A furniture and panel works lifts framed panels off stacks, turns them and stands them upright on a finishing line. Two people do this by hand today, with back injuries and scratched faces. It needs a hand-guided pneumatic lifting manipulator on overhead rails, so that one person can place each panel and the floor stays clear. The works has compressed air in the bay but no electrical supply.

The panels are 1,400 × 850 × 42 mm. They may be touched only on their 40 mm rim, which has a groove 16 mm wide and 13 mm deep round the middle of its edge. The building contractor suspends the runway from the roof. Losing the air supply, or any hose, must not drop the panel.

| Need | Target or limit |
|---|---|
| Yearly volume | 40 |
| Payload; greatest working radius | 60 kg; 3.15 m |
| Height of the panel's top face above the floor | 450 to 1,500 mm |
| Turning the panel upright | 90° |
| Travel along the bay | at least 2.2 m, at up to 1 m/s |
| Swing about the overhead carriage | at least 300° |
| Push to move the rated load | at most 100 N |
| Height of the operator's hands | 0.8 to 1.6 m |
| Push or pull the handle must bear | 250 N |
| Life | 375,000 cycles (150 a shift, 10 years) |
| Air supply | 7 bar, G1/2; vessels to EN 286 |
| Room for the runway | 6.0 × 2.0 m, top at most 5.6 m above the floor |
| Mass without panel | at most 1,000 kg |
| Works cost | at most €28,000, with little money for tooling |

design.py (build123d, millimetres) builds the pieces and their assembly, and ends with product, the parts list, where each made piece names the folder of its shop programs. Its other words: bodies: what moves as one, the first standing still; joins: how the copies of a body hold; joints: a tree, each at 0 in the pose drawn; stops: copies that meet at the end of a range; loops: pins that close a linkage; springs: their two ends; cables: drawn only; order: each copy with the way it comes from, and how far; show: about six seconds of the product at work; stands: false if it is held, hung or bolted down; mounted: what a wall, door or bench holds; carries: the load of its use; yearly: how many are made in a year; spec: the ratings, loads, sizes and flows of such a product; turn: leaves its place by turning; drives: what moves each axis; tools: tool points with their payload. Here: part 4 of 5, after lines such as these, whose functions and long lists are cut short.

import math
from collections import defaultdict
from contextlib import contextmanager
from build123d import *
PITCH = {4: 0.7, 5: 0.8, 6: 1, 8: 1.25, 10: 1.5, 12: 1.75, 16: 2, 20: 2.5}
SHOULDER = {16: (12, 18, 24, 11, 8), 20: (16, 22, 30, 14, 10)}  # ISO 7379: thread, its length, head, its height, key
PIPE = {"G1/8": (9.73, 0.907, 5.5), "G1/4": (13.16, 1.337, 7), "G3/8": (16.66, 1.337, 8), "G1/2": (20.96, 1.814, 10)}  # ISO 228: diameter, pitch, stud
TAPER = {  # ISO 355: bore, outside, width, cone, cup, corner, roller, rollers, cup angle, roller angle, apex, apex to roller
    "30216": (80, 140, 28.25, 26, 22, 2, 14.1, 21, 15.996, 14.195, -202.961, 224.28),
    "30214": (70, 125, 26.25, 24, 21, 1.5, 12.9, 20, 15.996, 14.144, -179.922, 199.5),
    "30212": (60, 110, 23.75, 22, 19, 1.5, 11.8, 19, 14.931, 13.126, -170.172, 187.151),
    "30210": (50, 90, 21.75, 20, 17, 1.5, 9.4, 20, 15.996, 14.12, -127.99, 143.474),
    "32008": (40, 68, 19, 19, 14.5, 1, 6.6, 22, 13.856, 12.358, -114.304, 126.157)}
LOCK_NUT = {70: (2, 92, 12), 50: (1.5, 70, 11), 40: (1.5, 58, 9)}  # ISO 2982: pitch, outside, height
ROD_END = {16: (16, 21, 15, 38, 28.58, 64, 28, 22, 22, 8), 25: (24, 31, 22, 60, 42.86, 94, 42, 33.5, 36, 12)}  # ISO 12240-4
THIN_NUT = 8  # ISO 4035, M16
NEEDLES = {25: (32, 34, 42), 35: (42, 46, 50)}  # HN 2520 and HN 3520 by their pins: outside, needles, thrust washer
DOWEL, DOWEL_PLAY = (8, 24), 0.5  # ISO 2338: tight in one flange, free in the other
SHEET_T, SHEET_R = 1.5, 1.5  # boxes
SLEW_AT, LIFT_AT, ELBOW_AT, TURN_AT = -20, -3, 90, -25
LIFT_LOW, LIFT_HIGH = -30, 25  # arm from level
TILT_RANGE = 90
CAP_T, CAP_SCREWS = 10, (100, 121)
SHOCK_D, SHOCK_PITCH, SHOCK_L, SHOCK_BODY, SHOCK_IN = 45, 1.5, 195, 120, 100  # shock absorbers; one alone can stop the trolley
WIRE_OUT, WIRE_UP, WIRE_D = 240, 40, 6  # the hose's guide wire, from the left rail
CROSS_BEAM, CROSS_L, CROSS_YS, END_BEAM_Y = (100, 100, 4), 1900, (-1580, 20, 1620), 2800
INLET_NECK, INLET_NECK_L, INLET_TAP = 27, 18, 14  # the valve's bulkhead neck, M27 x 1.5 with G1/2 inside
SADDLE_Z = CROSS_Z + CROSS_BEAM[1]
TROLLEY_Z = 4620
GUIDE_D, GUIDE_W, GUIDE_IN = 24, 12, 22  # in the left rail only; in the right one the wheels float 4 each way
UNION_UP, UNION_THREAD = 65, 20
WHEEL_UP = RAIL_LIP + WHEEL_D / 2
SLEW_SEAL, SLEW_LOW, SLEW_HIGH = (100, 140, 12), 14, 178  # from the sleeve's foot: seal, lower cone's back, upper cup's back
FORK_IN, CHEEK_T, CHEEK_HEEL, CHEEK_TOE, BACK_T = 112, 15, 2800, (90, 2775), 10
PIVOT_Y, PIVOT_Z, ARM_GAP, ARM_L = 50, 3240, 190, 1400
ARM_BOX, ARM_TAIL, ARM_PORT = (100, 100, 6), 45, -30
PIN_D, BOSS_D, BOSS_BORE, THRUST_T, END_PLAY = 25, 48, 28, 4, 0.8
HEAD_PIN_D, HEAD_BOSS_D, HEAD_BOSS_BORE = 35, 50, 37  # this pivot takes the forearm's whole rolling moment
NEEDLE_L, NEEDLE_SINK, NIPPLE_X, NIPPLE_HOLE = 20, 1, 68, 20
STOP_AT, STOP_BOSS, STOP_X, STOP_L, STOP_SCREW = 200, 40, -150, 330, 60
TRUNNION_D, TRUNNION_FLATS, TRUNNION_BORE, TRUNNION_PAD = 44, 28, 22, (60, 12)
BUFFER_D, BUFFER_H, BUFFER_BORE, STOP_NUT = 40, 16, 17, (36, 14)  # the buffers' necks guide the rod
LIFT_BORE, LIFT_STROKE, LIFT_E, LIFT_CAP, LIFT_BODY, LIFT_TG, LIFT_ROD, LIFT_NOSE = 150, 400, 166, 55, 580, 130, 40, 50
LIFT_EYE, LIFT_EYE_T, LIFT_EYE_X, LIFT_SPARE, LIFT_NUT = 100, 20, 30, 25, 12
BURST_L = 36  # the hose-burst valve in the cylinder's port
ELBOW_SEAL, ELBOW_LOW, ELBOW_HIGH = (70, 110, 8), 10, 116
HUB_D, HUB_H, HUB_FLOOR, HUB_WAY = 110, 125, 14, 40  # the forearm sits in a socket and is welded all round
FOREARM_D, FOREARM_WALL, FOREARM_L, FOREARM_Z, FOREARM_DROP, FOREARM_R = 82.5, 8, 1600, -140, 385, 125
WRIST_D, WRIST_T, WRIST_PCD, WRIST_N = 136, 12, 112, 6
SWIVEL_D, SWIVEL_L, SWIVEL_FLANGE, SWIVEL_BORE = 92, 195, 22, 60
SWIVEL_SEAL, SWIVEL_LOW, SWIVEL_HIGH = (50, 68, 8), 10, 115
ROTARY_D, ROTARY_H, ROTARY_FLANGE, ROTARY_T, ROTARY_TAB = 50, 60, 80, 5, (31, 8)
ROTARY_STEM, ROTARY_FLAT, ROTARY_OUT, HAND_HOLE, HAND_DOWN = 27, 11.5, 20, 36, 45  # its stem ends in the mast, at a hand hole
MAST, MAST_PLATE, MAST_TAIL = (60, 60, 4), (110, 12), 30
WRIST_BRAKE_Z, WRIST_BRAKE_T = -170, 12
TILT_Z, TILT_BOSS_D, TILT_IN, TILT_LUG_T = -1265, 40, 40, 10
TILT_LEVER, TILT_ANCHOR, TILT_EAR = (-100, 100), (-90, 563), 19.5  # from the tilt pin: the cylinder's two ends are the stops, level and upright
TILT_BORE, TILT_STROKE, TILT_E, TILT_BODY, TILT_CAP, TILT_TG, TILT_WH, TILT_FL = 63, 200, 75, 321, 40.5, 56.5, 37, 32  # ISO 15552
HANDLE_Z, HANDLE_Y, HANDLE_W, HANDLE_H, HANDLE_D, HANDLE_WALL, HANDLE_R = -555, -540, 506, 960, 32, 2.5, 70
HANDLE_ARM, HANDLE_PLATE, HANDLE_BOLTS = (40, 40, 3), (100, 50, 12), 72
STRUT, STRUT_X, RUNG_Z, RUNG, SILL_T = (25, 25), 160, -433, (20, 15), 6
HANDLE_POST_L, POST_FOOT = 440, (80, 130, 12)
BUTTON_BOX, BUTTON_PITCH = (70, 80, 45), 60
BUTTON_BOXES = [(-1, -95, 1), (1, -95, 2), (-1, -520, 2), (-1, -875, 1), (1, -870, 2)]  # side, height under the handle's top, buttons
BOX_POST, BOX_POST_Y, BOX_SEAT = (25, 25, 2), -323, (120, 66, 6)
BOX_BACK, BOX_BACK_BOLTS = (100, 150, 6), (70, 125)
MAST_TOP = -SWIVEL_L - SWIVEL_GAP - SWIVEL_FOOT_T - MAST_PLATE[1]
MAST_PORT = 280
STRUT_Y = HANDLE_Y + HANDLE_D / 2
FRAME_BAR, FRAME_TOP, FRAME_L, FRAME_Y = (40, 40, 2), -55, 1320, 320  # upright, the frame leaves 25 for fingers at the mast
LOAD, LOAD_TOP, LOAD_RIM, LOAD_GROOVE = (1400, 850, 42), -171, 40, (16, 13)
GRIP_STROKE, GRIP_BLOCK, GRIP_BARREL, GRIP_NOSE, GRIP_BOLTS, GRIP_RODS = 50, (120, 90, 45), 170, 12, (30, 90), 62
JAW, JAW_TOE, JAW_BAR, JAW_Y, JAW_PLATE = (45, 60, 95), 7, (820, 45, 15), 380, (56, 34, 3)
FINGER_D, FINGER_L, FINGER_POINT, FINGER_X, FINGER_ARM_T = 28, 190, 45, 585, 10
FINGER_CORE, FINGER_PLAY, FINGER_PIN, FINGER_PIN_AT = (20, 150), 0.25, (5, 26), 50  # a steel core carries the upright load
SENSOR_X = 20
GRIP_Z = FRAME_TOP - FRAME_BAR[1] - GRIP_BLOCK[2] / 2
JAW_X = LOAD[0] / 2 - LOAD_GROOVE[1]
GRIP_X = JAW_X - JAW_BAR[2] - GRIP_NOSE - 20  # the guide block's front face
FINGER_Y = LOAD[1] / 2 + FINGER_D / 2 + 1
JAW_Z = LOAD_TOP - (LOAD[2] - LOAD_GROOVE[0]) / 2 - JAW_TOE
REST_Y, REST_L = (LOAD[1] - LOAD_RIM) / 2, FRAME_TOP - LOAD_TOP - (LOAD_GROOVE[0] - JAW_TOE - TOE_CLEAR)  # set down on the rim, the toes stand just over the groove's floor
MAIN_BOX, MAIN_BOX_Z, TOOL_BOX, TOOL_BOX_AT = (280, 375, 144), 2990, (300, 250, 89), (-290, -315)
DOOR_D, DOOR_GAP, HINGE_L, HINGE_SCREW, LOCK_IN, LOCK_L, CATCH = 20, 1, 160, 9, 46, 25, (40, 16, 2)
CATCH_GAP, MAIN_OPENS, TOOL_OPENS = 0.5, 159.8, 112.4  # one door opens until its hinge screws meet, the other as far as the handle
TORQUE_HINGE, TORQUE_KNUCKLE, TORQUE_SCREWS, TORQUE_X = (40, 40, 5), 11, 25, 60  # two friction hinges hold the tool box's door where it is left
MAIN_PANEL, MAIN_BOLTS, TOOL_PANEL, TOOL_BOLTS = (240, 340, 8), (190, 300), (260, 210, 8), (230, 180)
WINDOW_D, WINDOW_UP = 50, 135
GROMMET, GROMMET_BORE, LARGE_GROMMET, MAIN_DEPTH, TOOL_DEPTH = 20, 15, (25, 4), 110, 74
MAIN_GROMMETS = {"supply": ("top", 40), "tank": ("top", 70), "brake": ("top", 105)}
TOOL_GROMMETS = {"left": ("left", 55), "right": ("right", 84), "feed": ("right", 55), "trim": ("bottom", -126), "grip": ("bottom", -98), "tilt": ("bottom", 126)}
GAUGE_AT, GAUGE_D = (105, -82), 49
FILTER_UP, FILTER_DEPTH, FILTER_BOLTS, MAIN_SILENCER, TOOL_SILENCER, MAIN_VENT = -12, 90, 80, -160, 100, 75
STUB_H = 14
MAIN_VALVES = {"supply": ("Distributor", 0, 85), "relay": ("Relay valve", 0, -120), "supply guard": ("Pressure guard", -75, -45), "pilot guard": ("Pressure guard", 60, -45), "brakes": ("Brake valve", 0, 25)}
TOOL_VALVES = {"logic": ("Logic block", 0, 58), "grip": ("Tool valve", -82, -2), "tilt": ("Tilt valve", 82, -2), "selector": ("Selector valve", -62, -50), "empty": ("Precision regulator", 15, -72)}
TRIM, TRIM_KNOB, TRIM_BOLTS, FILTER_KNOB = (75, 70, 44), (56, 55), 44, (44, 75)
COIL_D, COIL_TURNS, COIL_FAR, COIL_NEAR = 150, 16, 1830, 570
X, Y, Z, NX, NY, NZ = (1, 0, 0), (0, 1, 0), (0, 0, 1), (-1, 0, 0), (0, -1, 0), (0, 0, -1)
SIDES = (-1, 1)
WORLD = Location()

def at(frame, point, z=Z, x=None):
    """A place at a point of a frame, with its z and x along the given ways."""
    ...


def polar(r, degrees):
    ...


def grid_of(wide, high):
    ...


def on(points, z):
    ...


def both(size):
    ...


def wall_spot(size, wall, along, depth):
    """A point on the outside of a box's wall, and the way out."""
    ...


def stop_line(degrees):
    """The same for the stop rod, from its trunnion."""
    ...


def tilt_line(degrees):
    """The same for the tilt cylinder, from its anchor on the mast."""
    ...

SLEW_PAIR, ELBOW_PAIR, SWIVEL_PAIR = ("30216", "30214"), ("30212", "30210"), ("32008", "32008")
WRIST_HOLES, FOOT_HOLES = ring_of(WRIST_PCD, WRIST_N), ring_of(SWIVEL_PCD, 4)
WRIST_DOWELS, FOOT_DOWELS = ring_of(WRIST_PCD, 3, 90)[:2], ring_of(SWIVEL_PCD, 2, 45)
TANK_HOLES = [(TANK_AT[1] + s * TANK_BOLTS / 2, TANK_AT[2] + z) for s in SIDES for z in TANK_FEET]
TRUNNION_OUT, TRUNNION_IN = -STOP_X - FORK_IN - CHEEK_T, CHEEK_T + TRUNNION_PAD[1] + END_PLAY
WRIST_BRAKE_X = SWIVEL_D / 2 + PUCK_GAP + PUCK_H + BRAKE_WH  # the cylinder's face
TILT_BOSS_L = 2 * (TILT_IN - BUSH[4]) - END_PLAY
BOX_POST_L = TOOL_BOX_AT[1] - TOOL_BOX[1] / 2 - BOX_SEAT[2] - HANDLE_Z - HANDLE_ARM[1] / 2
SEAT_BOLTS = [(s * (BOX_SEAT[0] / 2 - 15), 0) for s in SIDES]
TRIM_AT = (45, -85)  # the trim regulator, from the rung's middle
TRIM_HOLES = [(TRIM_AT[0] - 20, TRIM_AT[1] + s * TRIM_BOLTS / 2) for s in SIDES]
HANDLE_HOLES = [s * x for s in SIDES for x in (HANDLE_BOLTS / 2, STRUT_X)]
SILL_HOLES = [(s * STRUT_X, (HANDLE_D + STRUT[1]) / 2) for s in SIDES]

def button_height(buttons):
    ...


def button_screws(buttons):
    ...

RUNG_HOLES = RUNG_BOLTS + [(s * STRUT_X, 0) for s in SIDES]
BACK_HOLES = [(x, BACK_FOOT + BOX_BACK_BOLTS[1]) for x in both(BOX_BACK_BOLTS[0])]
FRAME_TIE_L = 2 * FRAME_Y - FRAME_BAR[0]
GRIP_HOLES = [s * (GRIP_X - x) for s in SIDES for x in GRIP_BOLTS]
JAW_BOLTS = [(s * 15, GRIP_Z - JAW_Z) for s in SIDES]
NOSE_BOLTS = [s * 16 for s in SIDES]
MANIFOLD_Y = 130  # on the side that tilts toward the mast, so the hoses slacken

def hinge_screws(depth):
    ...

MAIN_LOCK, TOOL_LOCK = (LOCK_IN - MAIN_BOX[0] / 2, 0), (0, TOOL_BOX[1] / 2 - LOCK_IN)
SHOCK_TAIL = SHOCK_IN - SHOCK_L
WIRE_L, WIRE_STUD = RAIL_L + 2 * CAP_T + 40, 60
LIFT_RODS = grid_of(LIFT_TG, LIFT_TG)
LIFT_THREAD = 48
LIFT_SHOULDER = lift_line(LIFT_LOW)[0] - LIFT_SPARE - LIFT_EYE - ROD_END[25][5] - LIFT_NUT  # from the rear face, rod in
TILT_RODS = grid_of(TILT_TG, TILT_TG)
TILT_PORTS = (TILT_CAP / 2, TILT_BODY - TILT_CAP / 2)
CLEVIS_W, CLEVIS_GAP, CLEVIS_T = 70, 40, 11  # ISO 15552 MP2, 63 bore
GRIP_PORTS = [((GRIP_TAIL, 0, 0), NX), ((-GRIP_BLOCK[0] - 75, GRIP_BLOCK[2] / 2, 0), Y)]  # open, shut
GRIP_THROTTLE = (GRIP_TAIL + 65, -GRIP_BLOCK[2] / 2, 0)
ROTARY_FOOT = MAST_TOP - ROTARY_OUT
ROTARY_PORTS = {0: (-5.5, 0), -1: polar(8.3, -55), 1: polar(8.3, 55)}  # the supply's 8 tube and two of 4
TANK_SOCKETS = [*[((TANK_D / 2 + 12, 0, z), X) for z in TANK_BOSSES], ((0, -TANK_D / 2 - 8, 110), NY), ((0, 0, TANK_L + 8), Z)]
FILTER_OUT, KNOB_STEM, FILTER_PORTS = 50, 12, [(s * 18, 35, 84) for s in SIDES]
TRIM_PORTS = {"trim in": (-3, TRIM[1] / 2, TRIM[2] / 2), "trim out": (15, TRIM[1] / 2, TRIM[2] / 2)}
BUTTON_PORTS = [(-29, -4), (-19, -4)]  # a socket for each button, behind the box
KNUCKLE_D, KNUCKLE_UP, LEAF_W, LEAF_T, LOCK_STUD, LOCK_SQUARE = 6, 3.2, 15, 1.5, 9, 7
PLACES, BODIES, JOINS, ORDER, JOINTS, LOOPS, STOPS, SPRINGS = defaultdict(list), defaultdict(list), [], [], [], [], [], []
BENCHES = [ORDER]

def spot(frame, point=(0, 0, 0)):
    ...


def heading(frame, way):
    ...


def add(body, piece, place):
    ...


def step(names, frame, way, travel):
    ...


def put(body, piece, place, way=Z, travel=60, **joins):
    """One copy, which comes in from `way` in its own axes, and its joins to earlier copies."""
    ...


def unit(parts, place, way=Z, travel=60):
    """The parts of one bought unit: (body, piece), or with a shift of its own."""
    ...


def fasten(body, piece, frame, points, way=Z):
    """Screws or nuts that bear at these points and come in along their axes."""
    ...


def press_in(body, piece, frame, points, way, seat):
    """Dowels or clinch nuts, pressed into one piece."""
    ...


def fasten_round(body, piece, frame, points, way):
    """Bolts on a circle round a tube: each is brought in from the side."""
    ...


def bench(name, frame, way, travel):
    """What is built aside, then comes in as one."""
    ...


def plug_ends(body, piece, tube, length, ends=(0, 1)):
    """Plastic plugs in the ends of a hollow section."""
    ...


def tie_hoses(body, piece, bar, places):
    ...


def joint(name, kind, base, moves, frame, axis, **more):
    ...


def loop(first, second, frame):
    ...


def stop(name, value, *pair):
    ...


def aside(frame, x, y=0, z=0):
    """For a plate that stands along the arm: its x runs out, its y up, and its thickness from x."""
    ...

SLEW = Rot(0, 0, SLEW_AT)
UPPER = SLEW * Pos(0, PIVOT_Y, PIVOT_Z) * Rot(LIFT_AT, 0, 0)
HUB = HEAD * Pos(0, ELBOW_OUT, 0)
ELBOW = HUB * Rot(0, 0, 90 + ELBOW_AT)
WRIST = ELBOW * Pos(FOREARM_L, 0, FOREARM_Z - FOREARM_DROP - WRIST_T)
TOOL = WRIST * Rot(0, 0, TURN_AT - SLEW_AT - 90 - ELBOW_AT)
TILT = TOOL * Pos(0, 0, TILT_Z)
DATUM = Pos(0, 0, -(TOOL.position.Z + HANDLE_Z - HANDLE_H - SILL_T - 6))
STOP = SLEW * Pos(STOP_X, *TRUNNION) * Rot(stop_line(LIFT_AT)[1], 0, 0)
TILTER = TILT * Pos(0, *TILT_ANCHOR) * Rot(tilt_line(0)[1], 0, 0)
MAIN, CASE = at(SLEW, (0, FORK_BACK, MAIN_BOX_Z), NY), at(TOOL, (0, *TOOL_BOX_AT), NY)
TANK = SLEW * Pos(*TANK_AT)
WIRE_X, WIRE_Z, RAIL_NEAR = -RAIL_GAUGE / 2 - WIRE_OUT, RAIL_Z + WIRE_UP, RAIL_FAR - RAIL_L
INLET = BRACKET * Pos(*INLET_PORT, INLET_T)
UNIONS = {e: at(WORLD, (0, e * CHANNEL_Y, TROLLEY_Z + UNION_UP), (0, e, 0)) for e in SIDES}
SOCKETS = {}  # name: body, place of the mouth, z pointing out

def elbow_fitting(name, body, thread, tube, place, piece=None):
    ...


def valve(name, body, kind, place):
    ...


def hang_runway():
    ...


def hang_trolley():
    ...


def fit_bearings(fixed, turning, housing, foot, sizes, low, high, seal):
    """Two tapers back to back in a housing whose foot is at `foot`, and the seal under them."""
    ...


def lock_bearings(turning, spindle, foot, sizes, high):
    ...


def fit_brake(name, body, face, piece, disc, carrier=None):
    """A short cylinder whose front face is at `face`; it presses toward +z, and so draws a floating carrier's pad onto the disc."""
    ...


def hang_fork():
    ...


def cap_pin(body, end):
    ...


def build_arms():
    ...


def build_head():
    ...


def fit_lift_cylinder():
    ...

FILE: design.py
def fit_stop_rod():
    length, reach, nut, face = stop_line(LIFT_AT)[0], ROD_END[16][5], STOP_NUT[1], TRUNNION_FLATS / 2 + BUFFER_H
    eye, pivot = at(STOP, (0, length, 0), Y, Z), at(STOP, (TRUNNION_OUT, 0, 0), NX)
    with bench("stop rod", STOP, NX, 80):
        unit([("stop rod", "Rod end 16"), ("lower arm", "Rod end ball 16")], eye)
        put("stop rod", "Stop rod", eye * Pos(0, 0, ROD_END[16][6] - 2 - reach), NZ)
        seat, foot = face - stop_line(LIFT_LOW)[0], -face - stop_line(LIFT_HIGH)[0] - nut
        upper = [put("stop rod", piece, eye * Pos(0, 0, z), NZ, STOP_L) for piece, z in (("Thin nut M16", -reach - THIN_NUT), ("Thin nut M16", seat + nut), ("Stop nut", seat))]
        with bench("trunnion", STOP, NY, STOP_L):
            trunnion = put("trunnion", "Trunnion", pivot)
            buffers = [put("trunnion", "Lift buffer", at(STOP, (0, -s * TRUNNION_FLATS / 2, 0), (0, -s, 0)), press=[trunnion]) for s in SIDES]
        lower = [put("stop rod", piece, eye * Pos(0, 0, z), NZ, 80) for piece, z in (("Stop nut", foot), ("Thin nut M16", foot - THIN_NUT))]
    put("lower arm", f"Shoulder screw 16x{STOP_SCREW}", at(STOP, (STOP_SCREW - ROD_END[16][1] / 2, length, 0), NX), travel=STOP_SCREW + 30)
    cap_pin("trunnion", at(pivot, (0, 0, -TRUNNION_IN), NZ))
    joint("trunnion pivot", "hinge", "fork", "trunnion", STOP, X)
    ends = [stop_line(a)[0] - length for a in (LIFT_LOW, LIFT_HIGH)]
    joint("stop slide", "slide", "trunnion", "stop rod", STOP, Y, range=ends)
    loop("stop rod", "lower arm", STOP * Pos(0, length, 0))
    for end, angle, stop_nut, buffer in zip(ends, (LIFT_LOW, LIFT_HIGH), (upper[-1], lower[0]), buffers):
        stop("lift", angle - LIFT_AT, stop_nut, buffer)
        stop("stop slide", end, stop_nut, buffer)


def fit_silencer(name, body, place):
    SOCKETS[name] = body, at(place, (0, 0, -11), NZ)
    put(body, "Silencer", place, travel=30)
    fasten(body, "Back nut G1_4", place, [(0, 0, -SHEET_T)], NZ)


def hinge_pin(frame, size, wall, along, out):
    """A hinge's place, with y pointing away from the wall and x toward the box's back."""
    point, way = wall_spot(size, wall, along, size[2] + DOOR_GAP / 2)
    return at(frame, Vector(point) + Vector(way) * out, Vector(NZ).cross(Vector(way)), NZ)


TOOL_HINGES = [hinge_pin(CASE, TOOL_BOX, "bottom", x, TORQUE_KNUCKLE / 2) for x in both(2 * TORQUE_X)]


def torque_screws(side, y):
    return [(side * TORQUE_SCREWS / 2, y - TORQUE_KNUCKLE / 2, z) for z in both(TORQUE_SCREWS)]


def clinch_hinge_nuts(body, sheet, side):
    for pin in TOOL_HINGES:
        press_in(body, "Clinch nut M4", pin, torque_screws(side, -SHEET_T), NY, sheet)


def build_box(name, body, frame, size, grommets, level, lock):
    """The shell with its catch and grommets; returns the lock's place on the shut door."""
    lock = at(frame, (*lock, size[2] + DOOR_GAP + DOOR_D), Z, NX if lock[0] else Y)
    with bench("box shell", WORLD, Z, 0):
        shell = put(body, f"{name} box", frame)
        put(body, "Door catch", at(lock, (LOCK_IN - SHEET_T, 0, CATCH_GAP - LOCK_L), Z, NX), X, weld=[shell])
    for port, (wall, along) in grommets.items():
        SOCKETS[f"{name} {port}"] = body, at(frame, *wall_spot(size, wall, along, level))
        put(body, "Grommet", SOCKETS[f"{name} {port}"][1], travel=20, snap=[shell])
    return shell, lock


def hang_door(name, body, frame, size, wall, lock, opens):
    door, key = f"{name.lower()} door", f"{name.lower()} lock"
    with bench("door", lock, Z, 0):
        sheet = put(door, f"{name} door", at(frame, (0, 0, size[2] + DOOR_GAP + DOOR_D), NZ, NX))
        unit([(door, "Cam lock"), (key, "Cam lock barrel")], lock)
        fasten(door, "Cam lock nut", lock, [(0, 0, -SHEET_T)], NZ)
        cam = put(key, "Lock cam", lock * Pos(0, 0, -LOCK_L - CATCH[2]), NZ)
        fasten(key, "Nut M6", lock, [(0, 0, -LOCK_L - CATCH[2])], NZ)
        if name == "Tool":
            clinch_hinge_nuts(door, sheet, -1)
            face = frame * Pos(*GAUGE_AT, size[2] + DOOR_GAP + DOOR_D)
            JOINS.append([*unit([(door, "Gauge"), (door, "Gauge dial")], face), "press"])
            fasten(door, "Back nut G1_4", face, [(0, 0, -SHEET_T)], NZ)
            SOCKETS["gauge"] = door, at(face, (0, 0, -11), NZ)
    slide = Vector(heading(lock, NX)) * (CATCH[1] + 2)  # the cam goes in behind its catch
    BENCHES[-1][-1] = {"put": BENCHES[-1][-1]["put"], "path": [list(slide), list(Vector(heading(lock, Z)) * 80)]}
    if name == "Tool":
        for pin in TOOL_HINGES:
            held = unit([(body, "Friction hinge box leaf"), (door, "Friction hinge door leaf")], pin, Y)
            for s, owner in zip(SIDES, (door, body)):
                fasten(owner, "Sunk screw M4x10", pin, torque_screws(s, TORQUE_HINGE[2]), Y)
    else:
        pin, held = hinge_pin(frame, size, wall, 0, KNUCKLE_UP), [cam, "Door catch-1"]
        unit([(body, "Hinge box leaf"), (door, "Hinge door leaf")], pin, Y)
        for s, owner in zip(SIDES, (door, body)):
            fasten(owner, "Tapping screw 3.5x9.5", pin, [(s * HINGE_SCREW, LEAF_T - KNUCKLE_UP, z) for z, _ in hinge_screws(0)], Y)
    joint(door, "hinge", body, door, pin, NZ, range=[0, opens], after={key: 90}, holds_by=held)
    joint(key, "hinge", door, key, lock, Z, range=[0, 90])


FILTER = at(MAIN, *wall_spot(MAIN_BOX, "left", FILTER_UP, FILTER_DEPTH), Z)

def fit_air_supply():
    with bench("reservoir", TANK, X, 100):
        put("fork", "Reservoir", TANK)
        for point, way in TANK_SOCKETS[:-1]:
            put("fork", "Pipe plug", at(TANK, point, way))
        elbow_fitting("tank", "fork", "G1/2", 12, at(TANK, *TANK_SOCKETS[-1], (-1, -1, 0)))
        put("fork", "Drain cock", at(TANK, (0, 0, -8), NZ))
    fasten("fork", "Screw M8x20", SLEW, [(FORK_IN + CHEEK_T + 6, y, z) for y, z in TANK_HOLES], X)
    with bench("main box", MAIN, Z, 100):
        shell, lock = build_box("Main", "fork", MAIN, MAIN_BOX, MAIN_GROMMETS, MAIN_DEPTH, MAIN_LOCK)
        put("fork", "Grommet", at(MAIN, *wall_spot(MAIN_BOX, "bottom", MAIN_VENT, FILTER_DEPTH)), travel=20, snap=[shell])
        JOINS.append([*unit([("fork", "Filter regulator"), ("fork", "Filter knob", at(WORLD, (0, 35, FILTER_OUT), Y))], FILTER), "press"])  # the regulators' knobs turn and lock
        fasten("fork", "Screw M6x12", FILTER, [(0, y, -SHEET_T) for y in both(FILTER_BOLTS)], NZ)
    put("fork", "Main panel", MAIN * Pos(0, 0, SHEET_T), travel=200)
    fasten("fork", "Screw M8x20", MAIN, on(grid_of(*MAIN_BOLTS), SHEET_T + MAIN_PANEL[2]))
    put("fork", "Window grommet", MAIN * Pos(0, WINDOW_UP, SHEET_T + MAIN_PANEL[2]), travel=40, snap=["Back plate-1"])
    for name, (kind, x, y) in MAIN_VALVES.items():
        valve(name, "fork", kind, MAIN * Pos(x, y, SHEET_T + MAIN_PANEL[2]))
    fit_silencer("main silencer", "fork", at(MAIN, *wall_spot(MAIN_BOX, "left", MAIN_SILENCER, FILTER_DEPTH)))
    hang_door("Main", "fork", MAIN, MAIN_BOX, "right", lock, MAIN_OPENS)


def fit_swivel():
    foot = WRIST * Pos(0, 0, -SWIVEL_L)
    with bench("swivel", WRIST, NZ, 120):
        housing = put("forearm", "Swivel housing", foot)
        fit_bearings("forearm", "mast", housing, foot, SWIVEL_PAIR, SWIVEL_LOW, SWIVEL_HIGH, SWIVEL_SEAL)
        press_in("forearm", "Dowel 8x24", WRIST, on(WRIST_DOWELS, WRIST_T - 2 - DOWEL[1]), Z, housing)
        spindle = put("mast", "Swivel spindle", TOOL * Pos(0, 0, MAST_TOP + MAST_PLATE[1]), NZ, 200)
        press_in("mast", "Dowel 8x24", TOOL, on(FOOT_DOWELS, MAST_TOP + 2 + DOWEL[1]), NZ, spindle)
        lock_bearings("mast", spindle, foot, SWIVEL_PAIR, SWIVEL_HIGH)
        unit([("forearm", "Rotary joint"), ("mast", "Rotary core", WRIST.inverse() * TOOL)], WRIST, travel=20 - ROTARY_FOOT)
    fasten_round("forearm", "Screw M10x30", WRIST, on(WRIST_HOLES, WRIST_T), Z)
    joint("turn", "hinge", "forearm", "mast", WRIST, Z, holds_by="hand")
    return housing


POST_Y = STRUT_Y + POST_FOOT[2] + HANDLE_ARM[0] / 2
RUNG_FACE = at(TOOL, (0, STRUT_Y, HANDLE_Z + RUNG_Z), NY)
BUTTONS = [at(TOOL, (s * STRUT_X, STRUT_Y, HANDLE_Z + z), NY) for s, z, _ in BUTTON_BOXES]


def hang_mast(housing):
    with bench("mast", TOOL, NZ, 150):
        with bench("mast weldment", WORLD, Z, 0):
            mast = put("mast", "Mast", TILT * Pos(0, 0, -MAST_TAIL))
            top = put("mast", "Mast plate", TOOL * Pos(0, 0, MAST_TOP), weld=[mast])
            put("mast", "Brake upright", aside(TOOL, WRIST_BRAKE_X - WRIST_BRAKE_T, 0, WRIST_BRAKE_Z), Y, weld=[top])
            pivot = put("mast", "Tilt boss", aside(TILT, 0), travel=100, weld=[mast])
            for x in (-TILT_EAR, TILT_EAR - TILT_LUG_T):
                put("mast", "Tilt ear", aside(TILT, x, *TILT_ANCHOR), NX, weld=[mast])
            arm = put("mast", "Handle arm", at(TOOL, (0, -MAST[1] / 2, HANDLE_Z), NY), weld=[mast])
            put("mast", "Handle plate", at(TOOL, (0, STRUT_Y + HANDLE_PLATE[2], HANDLE_Z), NY), weld=[arm])
            open_end = put("mast", "Handle post", at(TOOL, (0, POST_Y, HANDLE_Z - HANDLE_ARM[1] / 2), NZ), weld=[arm])
            put("mast", "Post foot", RUNG_FACE * Pos(0, 0, -POST_FOOT[2]), weld=[open_end])
            post = put("mast", "Box post", TOOL * Pos(0, BOX_POST_Y, HANDLE_Z + HANDLE_ARM[1] / 2), weld=[arm])
            seat = put("mast", "Box seat", TOOL * Pos(0, BOX_POST_Y, HANDLE_Z + HANDLE_ARM[1] / 2 + BOX_POST_L), weld=[post])
            put("mast", "Box back", CASE * Pos(0, 0, -BOX_BACK[2]), NZ, weld=[seat])
        for s in SIDES:
            put("mast", "Tilt bush", at(TILT, (s * TILT_BOSS_L / 2, 0, 0), (s, 0, 0)), press=[pivot])
        put("mast", "Large grommet", at(TOOL, (MAST[0] / 2, 0, MAST_TOP - MAST_PORT), X), travel=20, snap=[mast])
        plug_ends("mast", "Post plug", open_end, HANDLE_POST_L, [1])
    fasten_round("mast", "Screw M8x25", TOOL, on(FOOT_HOLES, MAST_TOP), NZ)
    put("mast", "Blind grommet", at(TOOL, (0, MAST[1] / 2, MAST_TOP - HAND_DOWN), Y), travel=20, snap=[mast])
    fit_brake("wrist brake", "mast", at(TOOL, (WRIST_BRAKE_X, 0, WRIST_BRAKE_Z), NX, Z), "Brake shoe", housing)


def fit_handle():
    top = TOOL * Pos(0, HANDLE_Y, HANDLE_Z)
    with bench("handle", TOOL, NY, 100):
        with bench("handle weldment", WORLD, Z, 0):
            handle = put("mast", "Handle", top)
            put("mast", "Handle sill", top * Pos(0, 0, -HANDLE_H - SILL_T), NZ, weld=[handle])
            for x in HANDLE_HOLES:
                put("mast", "Handle sleeve", at(top, (x, HANDLE_D / 2, 0), NY), weld=[handle])
        for s, piece in zip(SIDES, ("Left strut", "Right strut")):
            put("mast", piece, top * Pos(s * STRUT_X, HANDLE_D / 2, -HANDLE_H), Y)
        fasten("mast", "Screw M8x45", top, [(x, -HANDLE_D / 2, 0) for x in both(2 * STRUT_X)], NY)
        fasten("mast", "Screw M6x16", top, on(SILL_HOLES, -HANDLE_H - SILL_T), NZ)
    fasten("mast", "Screw M8x45", top, [(x, -HANDLE_D / 2, 0) for x in both(HANDLE_BOLTS)], NY)
    put("mast", "Rung", RUNG_FACE)
    fasten("mast", "Screw M6x25", RUNG_FACE, on(RUNG_HOLES, RUNG[1]))
    JOINS.append([*unit([("mast", "Trim regulator"), ("mast", "Trim knob", at(WORLD, (TRIM[0] / 2, 0, TRIM[2] / 2), X))], RUNG_FACE * Pos(*TRIM_AT, 0)), "press"])
    fasten("mast", "Screw M6x55", RUNG_FACE, on(TRIM_HOLES, TRIM[2]))
    for place, (_, _, count) in zip(BUTTONS, BUTTON_BOXES):
        kind = "Single" if count == 1 else "Double"
        keys = [("mast", f"{kind} button", Pos(0, (k - (count - 1) / 2) * BUTTON_PITCH, BUTTON_BOX[2])) for k in range(count)]
        unit([("mast", f"{kind} button box"), *keys], place)
        fasten("mast", "Screw M5x20", place, [(0, y, 10) for y in button_screws(count)])


def fit_tool_box():
    with bench("tool box", CASE, Z, 150):
        shell, lock = build_box("Tool", "mast", CASE, TOOL_BOX, TOOL_GROMMETS, TOOL_DEPTH, TOOL_LOCK)
        clinch_hinge_nuts("mast", shell, 1)
        put("mast", "Tool panel", CASE * Pos(0, 0, SHEET_T), travel=120)
        fasten("mast", "Screw M6x12", CASE, on(grid_of(*TOOL_BOLTS), 0), NZ)
    fasten("mast", "Screw M6x8", CASE, [(x, SHEET_T - TOOL_BOX[1] / 2, TOOL_BOX_AT[0] - BOX_POST_Y) for x, _ in SEAT_BOLTS], Y)
    fasten("mast", "Screw M6x16", CASE, on(BACK_HOLES, -BOX_BACK[2]), NZ)
    for name, (kind, x, y) in TOOL_VALVES.items():
        valve(name, "mast", kind, CASE * Pos(x, y, SHEET_T + TOOL_PANEL[2]))
    fit_silencer("tool silencer", "mast", at(CASE, *wall_spot(TOOL_BOX, "top", TOOL_SILENCER, TOOL_DEPTH)))
    hang_door("Tool", "mast", CASE, TOOL_BOX, "bottom", lock, TOOL_OPENS)


TIE_X = TILT_IN + TILT_LUG_T + FRAME_BAR[0] / 2
GRIPS = {(s, e): at(TILT, (s * GRIP_X, e * FRAME_Y, GRIP_Z), Z, (s, 0, 0)) for s in SIDES for e in SIDES}
SENSOR = TILT * Pos(SENSOR_X, -REST_Y, FRAME_TOP - FRAME_BAR[1])  # over the rim, on the beam that swings away from the mast
JAW_BODY = {-1: "left jaws", 1: "right jaws"}


def hang_gripper():
    middle = FRAME_TOP - FRAME_BAR[1] / 2
    with bench("gripper", TILT, NZ, 250):
        with bench("frame weldment", WORLD, Z, 0):
            beams = [put("frame", "Frame beam", at(TILT, (-FRAME_L / 2, e * FRAME_Y, middle), X), Y) for e in SIDES[:1]]
            ties = [put("frame", "Frame tie", at(TILT, (s * x, -FRAME_TIE_L / 2, middle), Y), weld=beams) for x in (TIE_X, (FRAME_L - FRAME_BAR[0]) / 2) for s in SIDES]
            beams.append(put("frame", "Frame beam", at(TILT, (-FRAME_L / 2, FRAME_Y, middle), X), X, weld=ties))
            put("frame", "Sensor arm", SENSOR, NY, weld=beams[:1])
            for s, tie, x in zip(SIDES, ties, (-TILT_IN - TILT_LUG_T, TILT_IN)):
                put("frame", "Tilt lug", aside(TILT, x), Y, 100, weld=[tie])
                put("frame", "Manifold pad", at(TILT, (s * TIE_X, MANIFOLD_Y, FRAME_TOP), Z, Y), weld=[tie])
                for e, beam in zip(SIDES, beams):
                    put("frame", "Finger arm", at(TILT, (s * FINGER_X, e * FINGER_Y, FRAME_TOP), Z, (e, 0, 0)), weld=[beam])
        for s, name in zip(SIDES, ("open", "shut")):
            valve(name, "frame", "Jaw manifold", at(TILT, (s * TIE_X, MANIFOLD_Y, FRAME_TOP + 8), Z, Y))
        for point in on(grid_of(2 * FINGER_X, 2 * FINGER_Y), FRAME_TOP):  # tilted upright, the load stands on two fingers
            root = TILT * Pos(*point)
            with bench("finger", root, NZ, 60):
                put("frame", "Finger", root * Pos(0, 0, -FINGER_L))
                core = put("frame", "Finger core", root, travel=FINGER_CORE[1] + 10)
                press_in("frame", "Dowel 5x26", root, [(-FINGER_PIN[1] / 2, 0, -FINGER_PIN_AT)], X, core)
        for point in on(grid_of(2 * FINGER_X, 2 * REST_Y), FRAME_TOP - REST_L):
            put("frame", "Rest", TILT * Pos(*point), NZ)
        for y in (FINGER_Y, REST_Y):
            fasten("frame", "Screw M10x35", TILT, on(grid_of(2 * FINGER_X, 2 * y), FRAME_TOP + FINGER_ARM_T))
        put("frame", "Load sensor", SENSOR, NZ)
        fasten("frame", "Screw M8x20", SENSOR, [(0, 0, FINGER_ARM_T)])
        for (s, e), place in GRIPS.items():
            *GRIPPERS[s], knob = unit([("frame", "Grip cylinder"), (JAW_BODY[s], "Grip slide"), ("frame", "Grip throttle", at(WORLD, GRIP_THROTTLE, NY))], place, NZ)
            JOINS.append([GRIPPERS[s][0], knob, "press"])
        bolts = [(x, e * FRAME_Y) for x in GRIP_HOLES for e in SIDES]
        step([add("frame", "Frame sleeve", TILT * Pos(*p)) for p in on(bolts, FRAME_TOP - FRAME_BAR[1] + FRAME_BAR[2])], TILT, Z, 50)
        fasten("frame", "Screw M8x50", TILT, on(bolts, FRAME_TOP))
        for beam in beams:
            plug_ends("frame", "Frame plug", beam, FRAME_L)
        for s in SIDES:
            bar = at(TILT, (s * (JAW_X - JAW_BAR[2]), 0, GRIP_Z), (s, 0, 0))
            put(JAW_BODY[s], "Jaw bar", bar)
            fasten(JAW_BODY[s], "Screw M8x25", bar, [(e * FRAME_Y + y, 0, JAW_BAR[2]) for e in SIDES for y in NOSE_BOLTS])
    pin = aside(TILT, -TILT_IN - TILT_LUG_T)
    put("frame", "Shoulder screw 20x100", pin, travel=140)
    fasten("frame", "Nylon nut M16", pin, [(0, 0, 0)], NZ)
    joint("tilt", "hinge", "mast", "frame", TILT, X, range=[0, TILT_RANGE])


def fit_tilt_cylinder():
    length, reach, barrel = tilt_line(0)[0], ROD_END[16][5], at(TILTER, (0, TILT_FL, 0), Y)
    eye = at(TILTER, (0, length, 0), Y, Z)  # set on its thread so that the frame is level with the piston home
    with bench("tilt cylinder", TOOL, NY, 120):
        cylinder, rod = unit([("tilt barrel", "Tilt cylinder"), ("tilt rod", "Tilt cylinder rod")], barrel)
        put("tilt barrel", "Tilt clevis", at(TILTER, (0, 0, 0), Y), NZ)
        fasten("tilt barrel", "Screw M8x25", barrel, on(TILT_RODS, -CLEVIS_T), NZ)
        put("tilt rod", "Thin nut M16x1.5", eye * Pos(0, 0, -reach - THIN_NUT))
        unit([("tilt rod", "Fine rod end 16"), ("frame", "Fine rod end ball 16")], eye)
        for name, z in zip(("tilt out", "tilt back"), TILT_PORTS):
            elbow_fitting(name, "tilt barrel", "G3/8", 6, at(barrel, (TILT_E / 2, 0, z), X, (0, -0.3 * (z > TILT_CAP), -1)))
    lever = TILT * Pos(0, *TILT_LEVER)
    for s in SIDES:
        put("frame", "Eye spacer", at(lever, (s * ROD_END[16][1] / 2, 0, 0), (s, 0, 0)), NX)
    for body, length, frame in (("tilt barrel", CLEVIS_W, TILTER), ("frame", 2 * (TILT_IN + TILT_LUG_T), lever)):
        put(body, f"Shoulder screw 16x{length}", aside(frame, -length / 2), travel=140)
        fasten(body, "Nylon nut M12", frame, [(-length / 2, 0, 0)], NX)
    joint("tilt anchor", "hinge", "mast", "tilt barrel", TILTER, X)
    joint("tilt stroke", "slide", "tilt barrel", "tilt rod", barrel, Z, range=[0, TILT_STROKE])
    loop("tilt rod", "frame", lever)
    for end, angle in ((0, 0), (TILT_STROKE, TILT_RANGE)):
        stop("tilt stroke", end, cylinder, rod)
        stop("tilt", angle, cylinder, rod)


def take_load():
    load, _ = unit([("frame", "Load frame"), ("frame", "Load sheet")], TILT * Pos(0, 0, LOAD_TOP), NZ, 120)
    for s in SIDES:
        for e in SIDES:
            place = at(TILT, (s * JAW_X, e * JAW_Y, JAW_Z), Z, (s, 0, 0))
            jaw = put(JAW_BODY[s], "Jaw", place, X)
            put(JAW_BODY[s], "Jaw plate", at(place, (JAW[0], 0, GRIP_Z - JAW_Z), X))
            fasten(JAW_BODY[s], "Screw M8x60", place, [(JAW[0] + JAW_PLATE[2], y, z) for y, z in JAW_BOLTS], X)
        joint(JAW_BODY[s], "slide", "frame", JAW_BODY[s], GRIPS[s, 1], X, range=[0, GRIP_STROKE - 5])
        stop(JAW_BODY[s], 0, jaw, load)
        stop(JAW_BODY[s], GRIP_STROKE - 5, *GRIPPERS[s])


def tie_tool_hoses():
    for s, bar in zip(SIDES, ("Left strut-1", "Right strut-1")):
        tie_hoses("mast", "Strut hose tie", bar, [TOOL * Pos(s * STRUT_X, STRUT_Y + STRUT[1] / 2, HANDLE_Z + z) for z in (-260, -640)])
    tie_hoses("mast", "Mast hose tie", "Mast-1", [TILT * Pos(0, 0, z) for z in (500, 260)])
    for e, bar in zip(SIDES, ("Frame beam-1", "Frame beam-2")):
        tie_hoses("frame", "Frame hose tie", bar, [at(TILT, (x, e * FRAME_Y, FRAME_TOP - FRAME_BAR[1] / 2), (e, 0, 0), (0, e, 0)) for x in (-310, -170, 170, 310)])


BRAKES, GRIPPERS = {}, {}
hang_runway()
hang_trolley()
hang_fork()
build_arms()
build_head()
fit_stop_rod()
fit_lift_cylinder()
fit_air_supply()
hang_mast(fit_swivel())
fit_tool_box()
fit_handle()
hang_gripper()
fit_tilt_cylinder()
tie_tool_hoses()
take_load()


# ================================================================ hoses
HOSES = []
BLACK_HOSE, BLUE_HOSE = "#141416 plastic", "#1f5a78 plastic"
LINE_PITCH = 4.2  # 4 mm lines side by side


def run(body, frame, *points):
    return [(body, Vector(spot(DATUM * frame, p))) for p in points]


def leave(name, lead):
    """From inside a socket straight out to the first corner."""
    return run(*SOCKETS[name], (0, 0, -6), (0, 0, 1), (0, 0, lead))


def enter(name, lead):
    return leave(name, lead)[::-1]


def through(name, inside, outside, across=(0, 0)):
    """Out of a box through a grommet, from a corner inside to a corner outside."""
    return run(*SOCKETS[name], (*across, -inside), (*across, -4), (*across, 3), (*across, outside))


def hose(d, *runs, radius=60, finish=BLACK_HOSE):
    """Straight runs between the corners, joined by the widest arcs that fit."""
    bodies, points = zip(*[corner for part in runs for corner in part])
    legs = [b - a for a, b in zip(points, points[1:])]
    ways = [leg.normalized() for leg in legs]
    tangents = [0, *[math.tan(math.acos(min(1, a.dot(b))) / 2) for a, b in zip(ways, ways[1:])], 0]
    fits = [leg.length / (a + b + 1e-9) for leg, a, b in zip(legs, tangents, tangents[1:])]
    path = [(bodies[0], points[0], ways[0])]
    for k in range(1, len(legs)):
        r, t, a, b = min(radius, fits[k - 1], fits[k]), tangents[k], ways[k - 1], ways[k]
        if t > 0.01:
            crown = points[k] + (b - a).normalized() * r * (math.hypot(1, t) - 1)
            path += [(bodies[k], points[k] - a * r * t, a), (bodies[k], crown, (a + b).normalized()), (bodies[k], points[k] + b * r * t, b)]
        elif bodies[k] != bodies[k + 1] or bodies[k] != bodies[k - 1]:
            path.append((bodies[k], points[k], b))
    path.append((bodies[-1], points[-1], ways[-1]))
    path = [now for before, now in zip([None, *path], path) if not before or (now[1] - before[1]).length > 1.5]
    HOSES.append({"d": d, "finish": finish, "through": [[body, [round(v, 2) for v in p], [round(v, 4) for v in way]] for body, p, way in path]})


def beside(path, shift):
    """The corners of one hose of a bundle, which starts `shift` off the bundle's middle."""
    ways = [(b - a).normalized() for (_, a), (_, b) in zip(path, path[1:])]
    for (body, point), a, b in zip(path, [ways[0], *ways], [*ways, ways[-1]]):
        shift -= a * shift.dot(a + b) / a.dot(a + b)
        yield body, point + shift


def rise(name, box, level):
    """The length from a valve's socket up to a level in its box."""
    return level - (box.inverse() * SOCKETS[name][1]).position.Z


def arch(d, box, start, end, level):
    hose(d, leave(start, rise(start, box, level)), enter(end, rise(end, box, level)), radius=40)


def lay_supply():
    r, pitch = COIL_D / 2, (COIL_FAR - COIL_NEAR) / COIL_TURNS
    corners = [polar(r * math.sqrt(2), -45 - 90 * k) for k in range(4 * COIL_TURNS - 1)]
    coil = [(WIRE_X + x, COIL_FAR - pitch * k / 4, WIRE_Z + WIRE_D / 2 + 7 - r + z) for k, (x, z) in enumerate(corners)]
    beam = SADDLE_Z + 8
    hose(12, run("runway", INLET, (0, 0, 60), (0, 0, 71), (0, 0, 170)),
         run("runway", WORLD, (-20, END_BEAM_Y - 62, beam + 30), (-160, END_BEAM_Y, beam), (-640, END_BEAM_Y, beam), (-780, END_BEAM_Y - 230, beam + 40), (-780, COIL_FAR + 200, beam + 40),
             (WIRE_X + r, COIL_FAR + 30, beam - 120), *coil),
         run("trolley", WORLD, (-970, 450, 4700), (-940, 260, 4690), (-815, 300, 4690), (-870, 520, 4610), (-580, 460, 4600), (-190, 500, 4600), (0, 450, TROLLEY_Z + UNION_UP)),
         run("trolley", UNIONS[1], (0, 0, 25), (0, 0, 10)), radius=110)
    hose(12, run("trolley", UNIONS[1], (0, 0, -10)), run("trolley", UNIONS[-1], (0, 0, -10)))
    inlet, outlet = ((x, y + STUB_H, z) for x, y, z in FILTER_PORTS)
    SOCKETS.update({"filter in": ("fork", at(FILTER, inlet, Y)), "filter out": ("fork", at(FILTER, outlet, Y))})
    hose(12, run("trolley", UNIONS[-1], (0, 0, 10), (0, 0, 25), (0, 0, 75)), run("trolley", WORLD, (5, -400, 4250), (105, -370, 3990), (270, -300, 3860)),
         run("fork", WORLD, (255, -230, 3580), (60, -215, 3490)), run("fork", SLEW, (-75, -200, 3480), (-150, -190, 3290)), enter("filter in", 150), radius=500, finish=BLUE_HOSE)
    hose(12, leave("filter out", 170), run("fork", MAIN, (-90, 290, MAIN_DEPTH)), through("Main supply", 30, 105)[:0:-1], enter("supply in", rise("supply in", MAIN, MAIN_DEPTH)), radius=150)
    hose(12, leave("supply tank", rise("supply tank", MAIN, MAIN_DEPTH)), through("Main tank", 30, 70)[1:], run("fork", SLEW, (150, -130, 3290)), enter("tank", 90), radius=90)


def lay_main_box():
    arch(12, MAIN, "supply relay", "relay in", 122)
    arch(6, MAIN, "supply brake", "brakes in", 92)
    hose(8, leave("relay vent", rise("relay vent", MAIN, 125)), enter("main silencer", 45), radius=40)
    arch(4, MAIN, "supply guard", "supply guard sense", 84)
    arch(4, MAIN, "relay guard", "pilot guard sense", 102)
    arch(4, MAIN, "supply guard out", "pilot guard in", 80)
    arch(4, MAIN, "pilot guard out", "brakes signal", 88)
    hose(6, leave("brakes slew", rise("brakes slew", MAIN, 84)), run("fork", MAIN, (MAIN_GROMMETS["brake"][1], 50, MAIN_DEPTH)), through("Main brake", 30, 55)[1:], enter("slew brake", 45))
    hose(12, leave("relay out", rise("relay out", MAIN, 145)), run("fork", MAIN, (8, WINDOW_UP - 10, 145), (8, WINDOW_UP - 10, -70)), run("fork", SLEW, (0, -20, 2790)), enter("lift", 130), radius=90)
    hose(4, leave("brakes lift", rise("brakes lift", MAIN, 80)), run("fork", MAIN, (19, WINDOW_UP - 4, 80), (19, WINDOW_UP - 4, -70)), run("fork", SLEW, (12, -20, 2775)), enter("lift pilot", 140), radius=90)


def along_arm(port, level, x, up, lane):
    """From a valve in the main box through the window and the upper arm's grommets."""
    ys = (-ARM_TAIL - 45, ARM_L + ARM_TAIL + 8)
    return (leave(port, rise(port, MAIN, level)) + run("fork", MAIN, (x, WINDOW_UP + up, level), (x, WINDOW_UP + up, -55))
            + run("upper arm", UPPER, *[(lane[0], y, ARM_PORT + lane[1]) for y in ys]))


def lay_arm_and_mast():
    hose(6, along_arm("brakes elbow", 90, 14, 10, (3.2, -5.5)), run("head", HUB, (14, 28, 153), (115, 28, 150)), enter("elbow brake", 100))
    for d, s, start, level, in_arm, end, lane, turn in ((8, 0, "supply tool", 104, (-3.8, -2), "logic in", (0, -3), 26), (4, -1, "supply guard in", 112, (2.2, 0.4), "logic run", (-3, 3.8), 15),
                                                        (4, 1, "relay pilot", 134, (6.5, -0.3), "selector out", (3, 3.8), 15)):
        mouth = ROTARY_H + STUB_H * abs(s)
        path = along_arm(start, level, 8 * s - 4, 12, in_arm) + run("head", HUB, (7 * s, 0, 156), (7 * s, 0, 90))
        path += run("forearm", ELBOW, (0, 8 * s, FOREARM_Z + turn + 1), (0, 8 * s, FOREARM_Z), (HUB_D / 2, 8 * s, FOREARM_Z), (FOREARM_L, 14 * s, FOREARM_Z))
        hose(d, path, run("forearm", WRIST, (0, 14 * s, mouth + 120), (0, 14 * s, mouth - 6)), radius=FOREARM_R)
        (x, y), z = ROTARY_PORTS[s], MAST_TOP - MAST_PORT
        hose(d, run("mast", TOOL, (x, y, ROTARY_FOOT + 6), (x, y, z + turn + 1), (x, y, z), (MAST[0] / 2 + 3, y, z), (70 + y, y, z), (105 + y, -200, z - 10), (195 + y, -364, z + 20)),
             through("Tool feed", 30, 45 + y, lane)[:0:-1], enter(end, rise(end, CASE, TOOL_DEPTH + 12 * (s > 0))))


def lay_buttons():
    """Each button has its own 4 mm line to the logic block; four run down each strut."""
    for s, wall, reach, middle, bow in ((-1, "left", 105, (0, 0), [(-245, -364, -480), (-185, -420, -545)]), (1, "right", 170, (-2, 0), [(300, -380, -500), (132, -450, -550)])):
        bundle = through(f"Tool {wall}", 22, reach, middle) + run("mast", TOOL, *bow)
        ports = [(box, z, x, count) for box, (side, z, count) in zip(BUTTONS, BUTTON_BOXES) if side == s for x in BUTTON_PORTS[:count]]
        for k, ((box, z, (x, behind), count), (up, back)) in enumerate(zip(ports, grid_of(LINE_PITCH, LINE_PITCH))):
            name = f"logic button {k + 2 * (s + 1)}"
            SOCKETS["button"] = "mast", at(box, (x, button_height(count) / 2 - 6, behind), Y)
            path = leave(name, rise(name, CASE, TOOL_DEPTH + back)) + list(beside(bundle, Vector(heading(CASE, (0, up, back))) * math.hypot(up, back)))
            lane = (s * STRUT_X - STRUT[0] / 2 - 2.2, STRUT_Y + 7.8 + k * LINE_PITCH)
            down = [(*lane, HANDLE_Z - 30), (*lane, HANDLE_Z + z + button_height(count) / 2 + 80)] * (z < BUTTON_BOXES[0][1])
            hose(4, path, run("mast", TOOL, *down), enter("button", 30), radius=100)


def lay_tool_box():
    for d, start, end, level in ((6, "logic tilt", "tilt in", 72), (4, "logic up", "tilt up", 66), (4, "logic down", "tilt down", 80), (6, "logic grip", "grip in", 72), (4, "logic release", "grip signal", 66),
                                 (4, "logic load", "selector signal", 80), (6, "logic empty", "empty in", 92), (4, "empty out", "selector empty", 86)):
        arch(d, CASE, start, end, level)
    hose(8, leave("logic vent", rise("logic vent", CASE, 90)), enter("tool silencer", 30), radius=40)
    hose(4, leave("selector gauge", rise("selector gauge", CASE, 98)), run("mast", CASE, (30, -30, 98), (GAUGE_AT[0] - 15, -30, 60)), enter("gauge", 40))

    def out(port, grommet, inside, outside, across=(0, 0), level=TOOL_DEPTH):
        return leave(port, rise(port, CASE, level)) + through(f"Tool {grommet}", inside, outside, across)
    hose(4, leave("logic wrist", rise("logic wrist", CASE, TOOL_DEPTH - 8)), through("Tool right", 90, 40, (4.5, 0)), run("mast", TOOL, (170, -120, -200)), enter("wrist brake", 30))
    for s, port, (end, point) in zip(SIDES, ("logic trim", "selector loaded"), TRIM_PORTS.items()):
        SOCKETS[end], x = ("mast", at(RUNG_FACE * Pos(*TRIM_AT, 0), Vector(point) + Vector(Y) * STUB_H, Y)), 31 + 3.5 * s
        hose(6, out(port, "trim", 45, 60 - 4 * s, (3.4 * s, 0)), run("mast", TOOL, (x, -440, -511 + 4 * s), (x, POST_Y, -620), (x, POST_Y, -880)), enter(end, 80))
    for port, end, s in (("tilt a", "tilt out", -1), ("tilt b", "tilt back", 1)):
        hose(6, out(port, "tilt", 45, 100, (3.4 * s, 0)), run("mast", TOOL, (60, -200 + 8 * s, -580), (62, -100 - 8 * s, -660 - 90 * (s > 0)))[:1 + (s > 0)], enter(end, 90))
    SOCKETS["sensor"] = "frame", at(SENSOR, (0, 14 + STUB_H, -28), Y)
    x = MAST[0] / 2 + 5
    under = [(x, MANIFOLD_Y, 20), (x, MANIFOLD_Y, FRAME_TOP - FRAME_BAR[1] - 28)]
    for d, port, across, k, down in ((6, "grip a", (-3.2, -1.8), -1, [(-TIE_X, MANIFOLD_Y - 45, 75)]), (6, "grip b", (3.2, -1.8), 0, []), (4, "logic sensor", (0, 4), 1, under)):
        hose(d, out(port, "grip", 40, 75 + 5 * k, across), run("mast", TOOL, (-40, -400 + 8 * k, -520), (x + 20, -390 + 8 * k, -520), (x + 30, -90, -560 - 8 * k), (x, -12 + 8 * k, -640), (x, -12 + 8 * k, TILT_Z + 130 + 8 * k)),
             run("mast", TILT, (x, 55, 75 - 8 * k)), run("frame", TILT, *down), enter(*(("open 0", 60), ("shut 0", 60), ("sensor", 90))[k + 1]))


def lay_gripper():
    top = FRAME_TOP + 4
    for (s, e), place in GRIPS.items():
        for side, name, (point, way) in zip(SIDES, ("open", "shut"), GRIP_PORTS):
            SOCKETS[name] = "frame", at(place, Vector(point) + Vector(way) * STUB_H, way)
            own, y = s == side, e * (FRAME_Y - (28 if name == "open" else 12))
            path = leave(f"{name} {e * (1 + own)}", 48 - 12 * own) + run("frame", TILT, (side * (TIE_X + 16 + 8 * own), y, top))
            if name == "open":
                hose(6, path, run("frame", TILT, (s * 240, y, top), (s * 270, y, GRIP_Z)), enter(name, 30), radius=45)
            else:
                hose(6, path, run("frame", TILT, (s * 520, y, top), (s * 500, e * FRAME_Y + s * 72, top)), enter(name, 36), radius=45)


lay_supply()
lay_main_box()
lay_arm_and_mast()
lay_tool_box()
lay_buttons()
lay_gripper()


# ================================================================ parts list
STEEL, S355, C45, SHAFT, SHEET = "mild steel S235", "structural steel S355", "steel C45", "hardened shaft steel", "steel DC01"
EXTRUDED, ALLOY, ACETAL = "aluminium 6063-T6", "aluminium 6061-T6", "acetal (POM)"
RED, BEAM_GREY, BOX_GREY, TOOL_GREY, BLACK = "#b8260f paint", "#b5ad98 paint", "#b8b09a paint", "#b3b0a4 paint", "#17181a paint"
ZINC, ALU, BRIGHT, CREAM = "zinc steel", "aluminium", "steel", "#ddd3b4 plastic"
MADE = [
    (STEEL, BEAM_GREY, "Long beam, Cross beam, End beam, Saddle, Beam sleeve, Beam clamp, Inlet bracket"),
    (STEEL, ZINC, "Slot bar, Hanger plate, Hanger stay, End cap, Guide cap, Corner angle, Lifting lug, Tow bar, End washer, Elbow lid, "
                  "Breather pipe, Eye spacer, Frame sleeve, Jaw plate"),
    (S355, ZINC, "Carriage plate, Member sleeve, Slew disc, Elbow disc, Stop dog, Striker, Stop nut, Rung, Finger core"),
    (STEEL, TOOL_GREY, "Mast, Mast plate, Brake upright, Tilt boss, Tilt ear, Handle arm, Handle plate, Handle post, Post foot, Box post, Box seat, Box back, "
                  "Frame beam, Frame tie, Tilt lug, Manifold pad, Finger arm, Sensor arm"),
    (S355, RED, "Column, Column flange, Sleeve flange, Slew sleeve, Top plate, Left cheek, Right cheek, Back plate, Slew bracket, Stop post, Fork boss, Head boss, Bar boss, "
                "Trunnion pad, Upper arm, Arm cap, Lower bar, Rod lug, Tie bar, Link stud, Link, Stop boss, Head plate, Elbow housing, Elbow bracket, Stop lug, Elbow spindle, Wrist flange, "
                "Peg ear, Elbow peg"),
    (S355, BLACK, "Eye plate, Eye lug"),
    (STEEL, RED, "Forearm"),
    (STEEL, BLACK, "Column plate, Handle, Handle sleeve, Handle sill"),
    (C45, ZINC, "Axle, Slew spindle, Swivel housing, Swivel spindle"),
    ("alloy steel 42CrMo4", ZINC, "Trunnion"),
    (SHAFT, BRIGHT, "Fork pin, Head pin, Bar pin, Rod pin"),
    (SHEET, BOX_GREY, "Main box, Main door, Tool box, Tool door, Door catch"),
    (EXTRUDED, ALU, "Rail, Side member, Cross member, Left strut, Right strut"),  # the rails stay bare, being too long for the anodising bath
    (ALLOY, ALU, "Caliper, Jaw bar, Main panel, Tool panel"),
    ("TPU", "#1c1c1e plastic", "Buffer pad, Peg sleeve, Lift buffer, Link bush"),  # polyurethane, 90 Shore A
    ("phenolic laminate", "#4a3b2c plastic", "Brake shoe"),
    ("spring steel", ZINC, "Caliper spring"),
    (ACETAL, CREAM, "Finger, Rest, Jaw")]
PIECES = {name: {"folder": name.lower().replace(" ", "_"), "material": material, "finish": finish} for material, finish, names in MADE for name in names.split(", ")}
PIECES["Anchor boss"] = {**PIECES["Fork boss"], "finish": BLACK}
# Socket screws are 12.9, bolts 8.8; the trolley's M12 bear on aluminium and get 70 N m, 30 kN. Screws in tapped holes are set with medium threadlocker, pipe threads with sealant.
STANDARD = {"Screw": "ISO4762", "Bolt": "ISO4017", "Nut": "ISO4032", "Nylon nut": "ISO7040", "Thin nut": "ISO4035", "Tapping screw": "TAPPING",
            "Set screw": "ISO4026", "Sunk screw": "ISO10642", "Washer": "ISO7089", "Dowel": "ISO2338", "Clinch nut": "CLINCH"}
PIECES.update({name: {"bought": f"{STANDARD[kind]} {size}"} for name in PLACES for kind, _, size in [name.rpartition(" ")] if kind in STANDARD})
PIECES["Stop rod"] = {"bought": f"ROD M16x{STOP_L}"}


def buy(name, bought, material, finish, grams, *threads, **more):
    PIECES[name] = {"bought": bought, "material": material, "finish": finish, "grams": grams, **({"threads": list(threads)} if threads else {}), **more}


def thread(male, size, start, way, length, pitch=None):
    d, pitch = PIPE[size][:2] if size in PIPE else (size, pitch or PITCH[size])
    return {"male": male, "d": d, "pitch": pitch, "from": list(start), "to": list(Vector(start) + Vector(way) * length)}


def stud(size, length, pitch=None):
    return thread(True, size, (0, 0, 0), NZ, length, pitch)


def tap(size, start, way, length, pitch=None):
    return thread(False, size, start, way, length, pitch)


for name in ("End cap", "Guide cap"):
    PIECES[name]["threads"] = [tap(SHOCK_D, (0, WHEEL_UP, 0), Z, CAP_T, SHOCK_PITCH)]
BALL_STEEL, BRASS, NICKEL, DARK = "bearing steel 100Cr6", "brass C360", "#c9c4b4 paint", "#1c1c1e plastic"
for size, cup, cone in (("30216", 528, 1072), ("30214", 412, 838), ("30212", 290, 590), ("30210", 178, 362), ("32008", 89, 181)):
    for part, grams in (("Cup", cup), ("Cone", cone)):
        buy(f"{part} {size}", "taper roller bearing {}, {} x {} x {}".format(size, *TAPER[size][:3]), BALL_STEEL, BRIGHT, grams)

for seal, grams in ((SLEW_SEAL, 110), (ELBOW_SEAL, 60), (SWIVEL_SEAL, 18)):
    buy(f"Shaft seal {seal[0]}", "rotary shaft seal {} x {} x {}, NBR".format(*seal), "rubber NBR", "black rubber", grams)
for bore, grams in ((70, 240), (50, 140), (40, 85)):
    buy(f"Lock nut KM{bore // 5}", f"self-locking slotted nut KM{bore // 5}, M{bore} x {LOCK_NUT[bore][0]}", C45, BRIGHT, grams, tap(bore, (0, 0, 0), Z, LOCK_NUT[bore][2], LOCK_NUT[bore][0]))
for d, length, grams in ((16, 60, 142), (16, 70, 158), (16, 90, 189), (16, 100, 205), (20, 100, 346)):
    buy(f"Shoulder screw {d}x{length}", f"shoulder screw {d} x {length}, M{SHOULDER[d][0]}, ISO 7379, 12.9", "alloy steel 42CrMo4", "blackened steel", grams, stud(*SHOULDER[d][:2]))
for kind, bore, pitch, name, grams, ball in (("Rod end", 16, 2, "heavy-duty steel-on-steel female rod end M16, right-hand, bore 16, 49 kN", 157, 53),
                                             ("Fine rod end", 16, 1.5, "cylinder rod eye M16 x 1.5, ISO 8139, bore 16", 157, 53),
                                             ("Rod end", 25, 2, "female rod end M24 x 2, right-hand, bore 25, 68 kN", 581, 169)):
    buy(f"{kind} {bore}", name, C45, ZINC, grams, tap(ROD_END[bore][0], (0, 0, -ROD_END[bore][5]), Z, ROD_END[bore][6], pitch))
    buy(f"{kind} ball {bore}", name, BALL_STEEL, BRIGHT, ball)
for port, tube, grams in (("G1/8", 4, 12), ("G1/8", 6, 14), ("G3/8", 6, 28), ("G1/2", 12, 62)):
    kind = "elbow with a meter-out flow regulator" if port == "G3/8" else "swivel elbow"
    buy(f"Elbow {port.replace('/', '_')} {tube}", f"push-in {kind}, stud {port}, for {tube} mm polyurethane tube", BRASS, DARK, grams, stud(port, PIPE[port][2]))
buy("Burst valve", "hose-burst valve G1/2, shuts at 1200 Nl/min out of the cylinder and resets itself", ALLOY, ALU, 60, stud("G1/2", PIPE["G1/2"][2]), tap("G1/2", (0, 0, BURST_L), NZ, 14))
buy("Blocking elbow", "pilot-operated 2/2 blocking fitting G1/2, shut without pilot air, for 12 and 4 mm tube", BRASS, DARK, 190, stud("G1/2", PIPE["G1/2"][2]))
buy("Pipe elbow", "cutting-ring elbow, stud G1/2, for 12 mm steel tube", STEEL, ZINC, 110, stud("G1/2", PIPE["G1/2"][2]))
for d, rating, cup, needles, washer in ((PIN_D, 59, 18, 22, 31), (HEAD_PIN_D, 83, 24, 30, 40)):
    for part, grams in (("cup", cup), ("set", needles)):
        buy(f"Needle {part} {d}", f"full-complement drawn-cup needle roller bearing HN{d}{NEEDLE_L}, greased, {rating} kN static", BALL_STEEL, BRIGHT, grams)
    buy(f"Thrust washer {d}", f"bronze thrust washer {d} x {NEEDLES[d][2]} x {THRUST_T}", "phosphor bronze", "bronze", washer)
buy("Grease nipple", "grease nipple DIN 71412 A, M6 x 1", STEEL, ZINC, 2.5, stud(6, 5.5))
buy("Large washer", "large washer ISO 7093, 13 x 37 x 3, 300 HV", C45, ZINC, 22)
buy("Tilt bush", "flanged composite bush 20 x 23 x 16.5, flange 30", "phosphor bronze", "bronze", 16)
buy("Circlip", "shaft circlip DIN 471 15 x 1, groove 14.3 x 1.1", "spring steel", "blackened steel", 0.72, flexible=True)
buy("Wheel", "track wheel 70 x 24 of cast polyamide, two sealed ball bearings, bore 15, 3.5 kN", "PA6", "#7a1a12 plastic", 190)
buy("Guide roller", f"track roller on an M8 stud, {GUIDE_D} x {GUIDE_W}, sealed", BALL_STEEL, BRIGHT, 48, stud(8, 14))
buy("Shock absorber", "hydraulic shock absorber M45 x 1.5, stroke 48, 680 J", C45, "blackened steel", 1360, thread(True, SHOCK_D, (0, 0, SHOCK_TAIL), Z, SHOCK_BODY, SHOCK_PITCH))
buy("Shock nut", "locking nut M45 x 1.5", STEEL, "blackened steel", 80, tap(SHOCK_D, (0, 0, 0), Z, 10, SHOCK_PITCH))
buy("Guide wire", "coated guide wire 6 mm with two M8 swaged studs, 4 m", "stainless steel 304", BRIGHT, 640, thread(True, 8, (0, 0, 0), Z, WIRE_STUD), thread(True, 8, (0, 0, WIRE_L), NZ, WIRE_STUD))
buy("Bulkhead union", "push-in bulkhead union M20 x 1.5, 12 mm tube, 10 bar", BRASS, NICKEL, 70, stud(UNION_THREAD, 24, 1.5))
buy("Inlet valve", "lockable venting bulkhead ball valve, G1/2 female to 12 mm push-in, 16 bar", BRASS, NICKEL, 290, stud(INLET_NECK, INLET_NECK_L, 1.5), tap("G1/2", (0, 0, -INLET_NECK_L), Z, INLET_TAP))
buy("Inlet nut", "bulkhead nut M27 x 1.5", BRASS, NICKEL, 28, tap(INLET_NECK, (0, 0, 0), Z, 6, 1.5))
buy("Jam nut M24", "thin nut M24 x 2, ISO 8675", C45, ZINC, 60, tap(24, (0, 0, 0), Z, LIFT_NUT, 2))
LIFT_NAME = f"low-friction tie-rod air cylinder {LIFT_BORE} x {LIFT_STROKE}, 10600 N at 6 bar"
buy("Lift cylinder cap", LIFT_NAME, ALLOY, "#2a2b2d paint", 3800, tap("G1/2", (0, LIFT_E / 2, LIFT_CAP / 2), NY, 14), *[tap(16, p, Z, 26) for p in on(LIFT_RODS, 0)])
buy("Lift cylinder barrel", LIFT_NAME, ALLOY, ALU, 9850, tap("G1/2", (0, LIFT_E / 2, LIFT_BODY - LIFT_CAP / 2), NY, 14))
buy("Lift cylinder rod", LIFT_NAME, C45, "chrome", 9350, thread(True, 24, (0, 0, LIFT_SHOULDER), Z, LIFT_THREAD, 2))
TILT_NAME = "ISO 15552 air cylinder, bore 63, stroke 200, cushioned at both ends, with cross-piloted check valves, 1870 N at 6 bar"
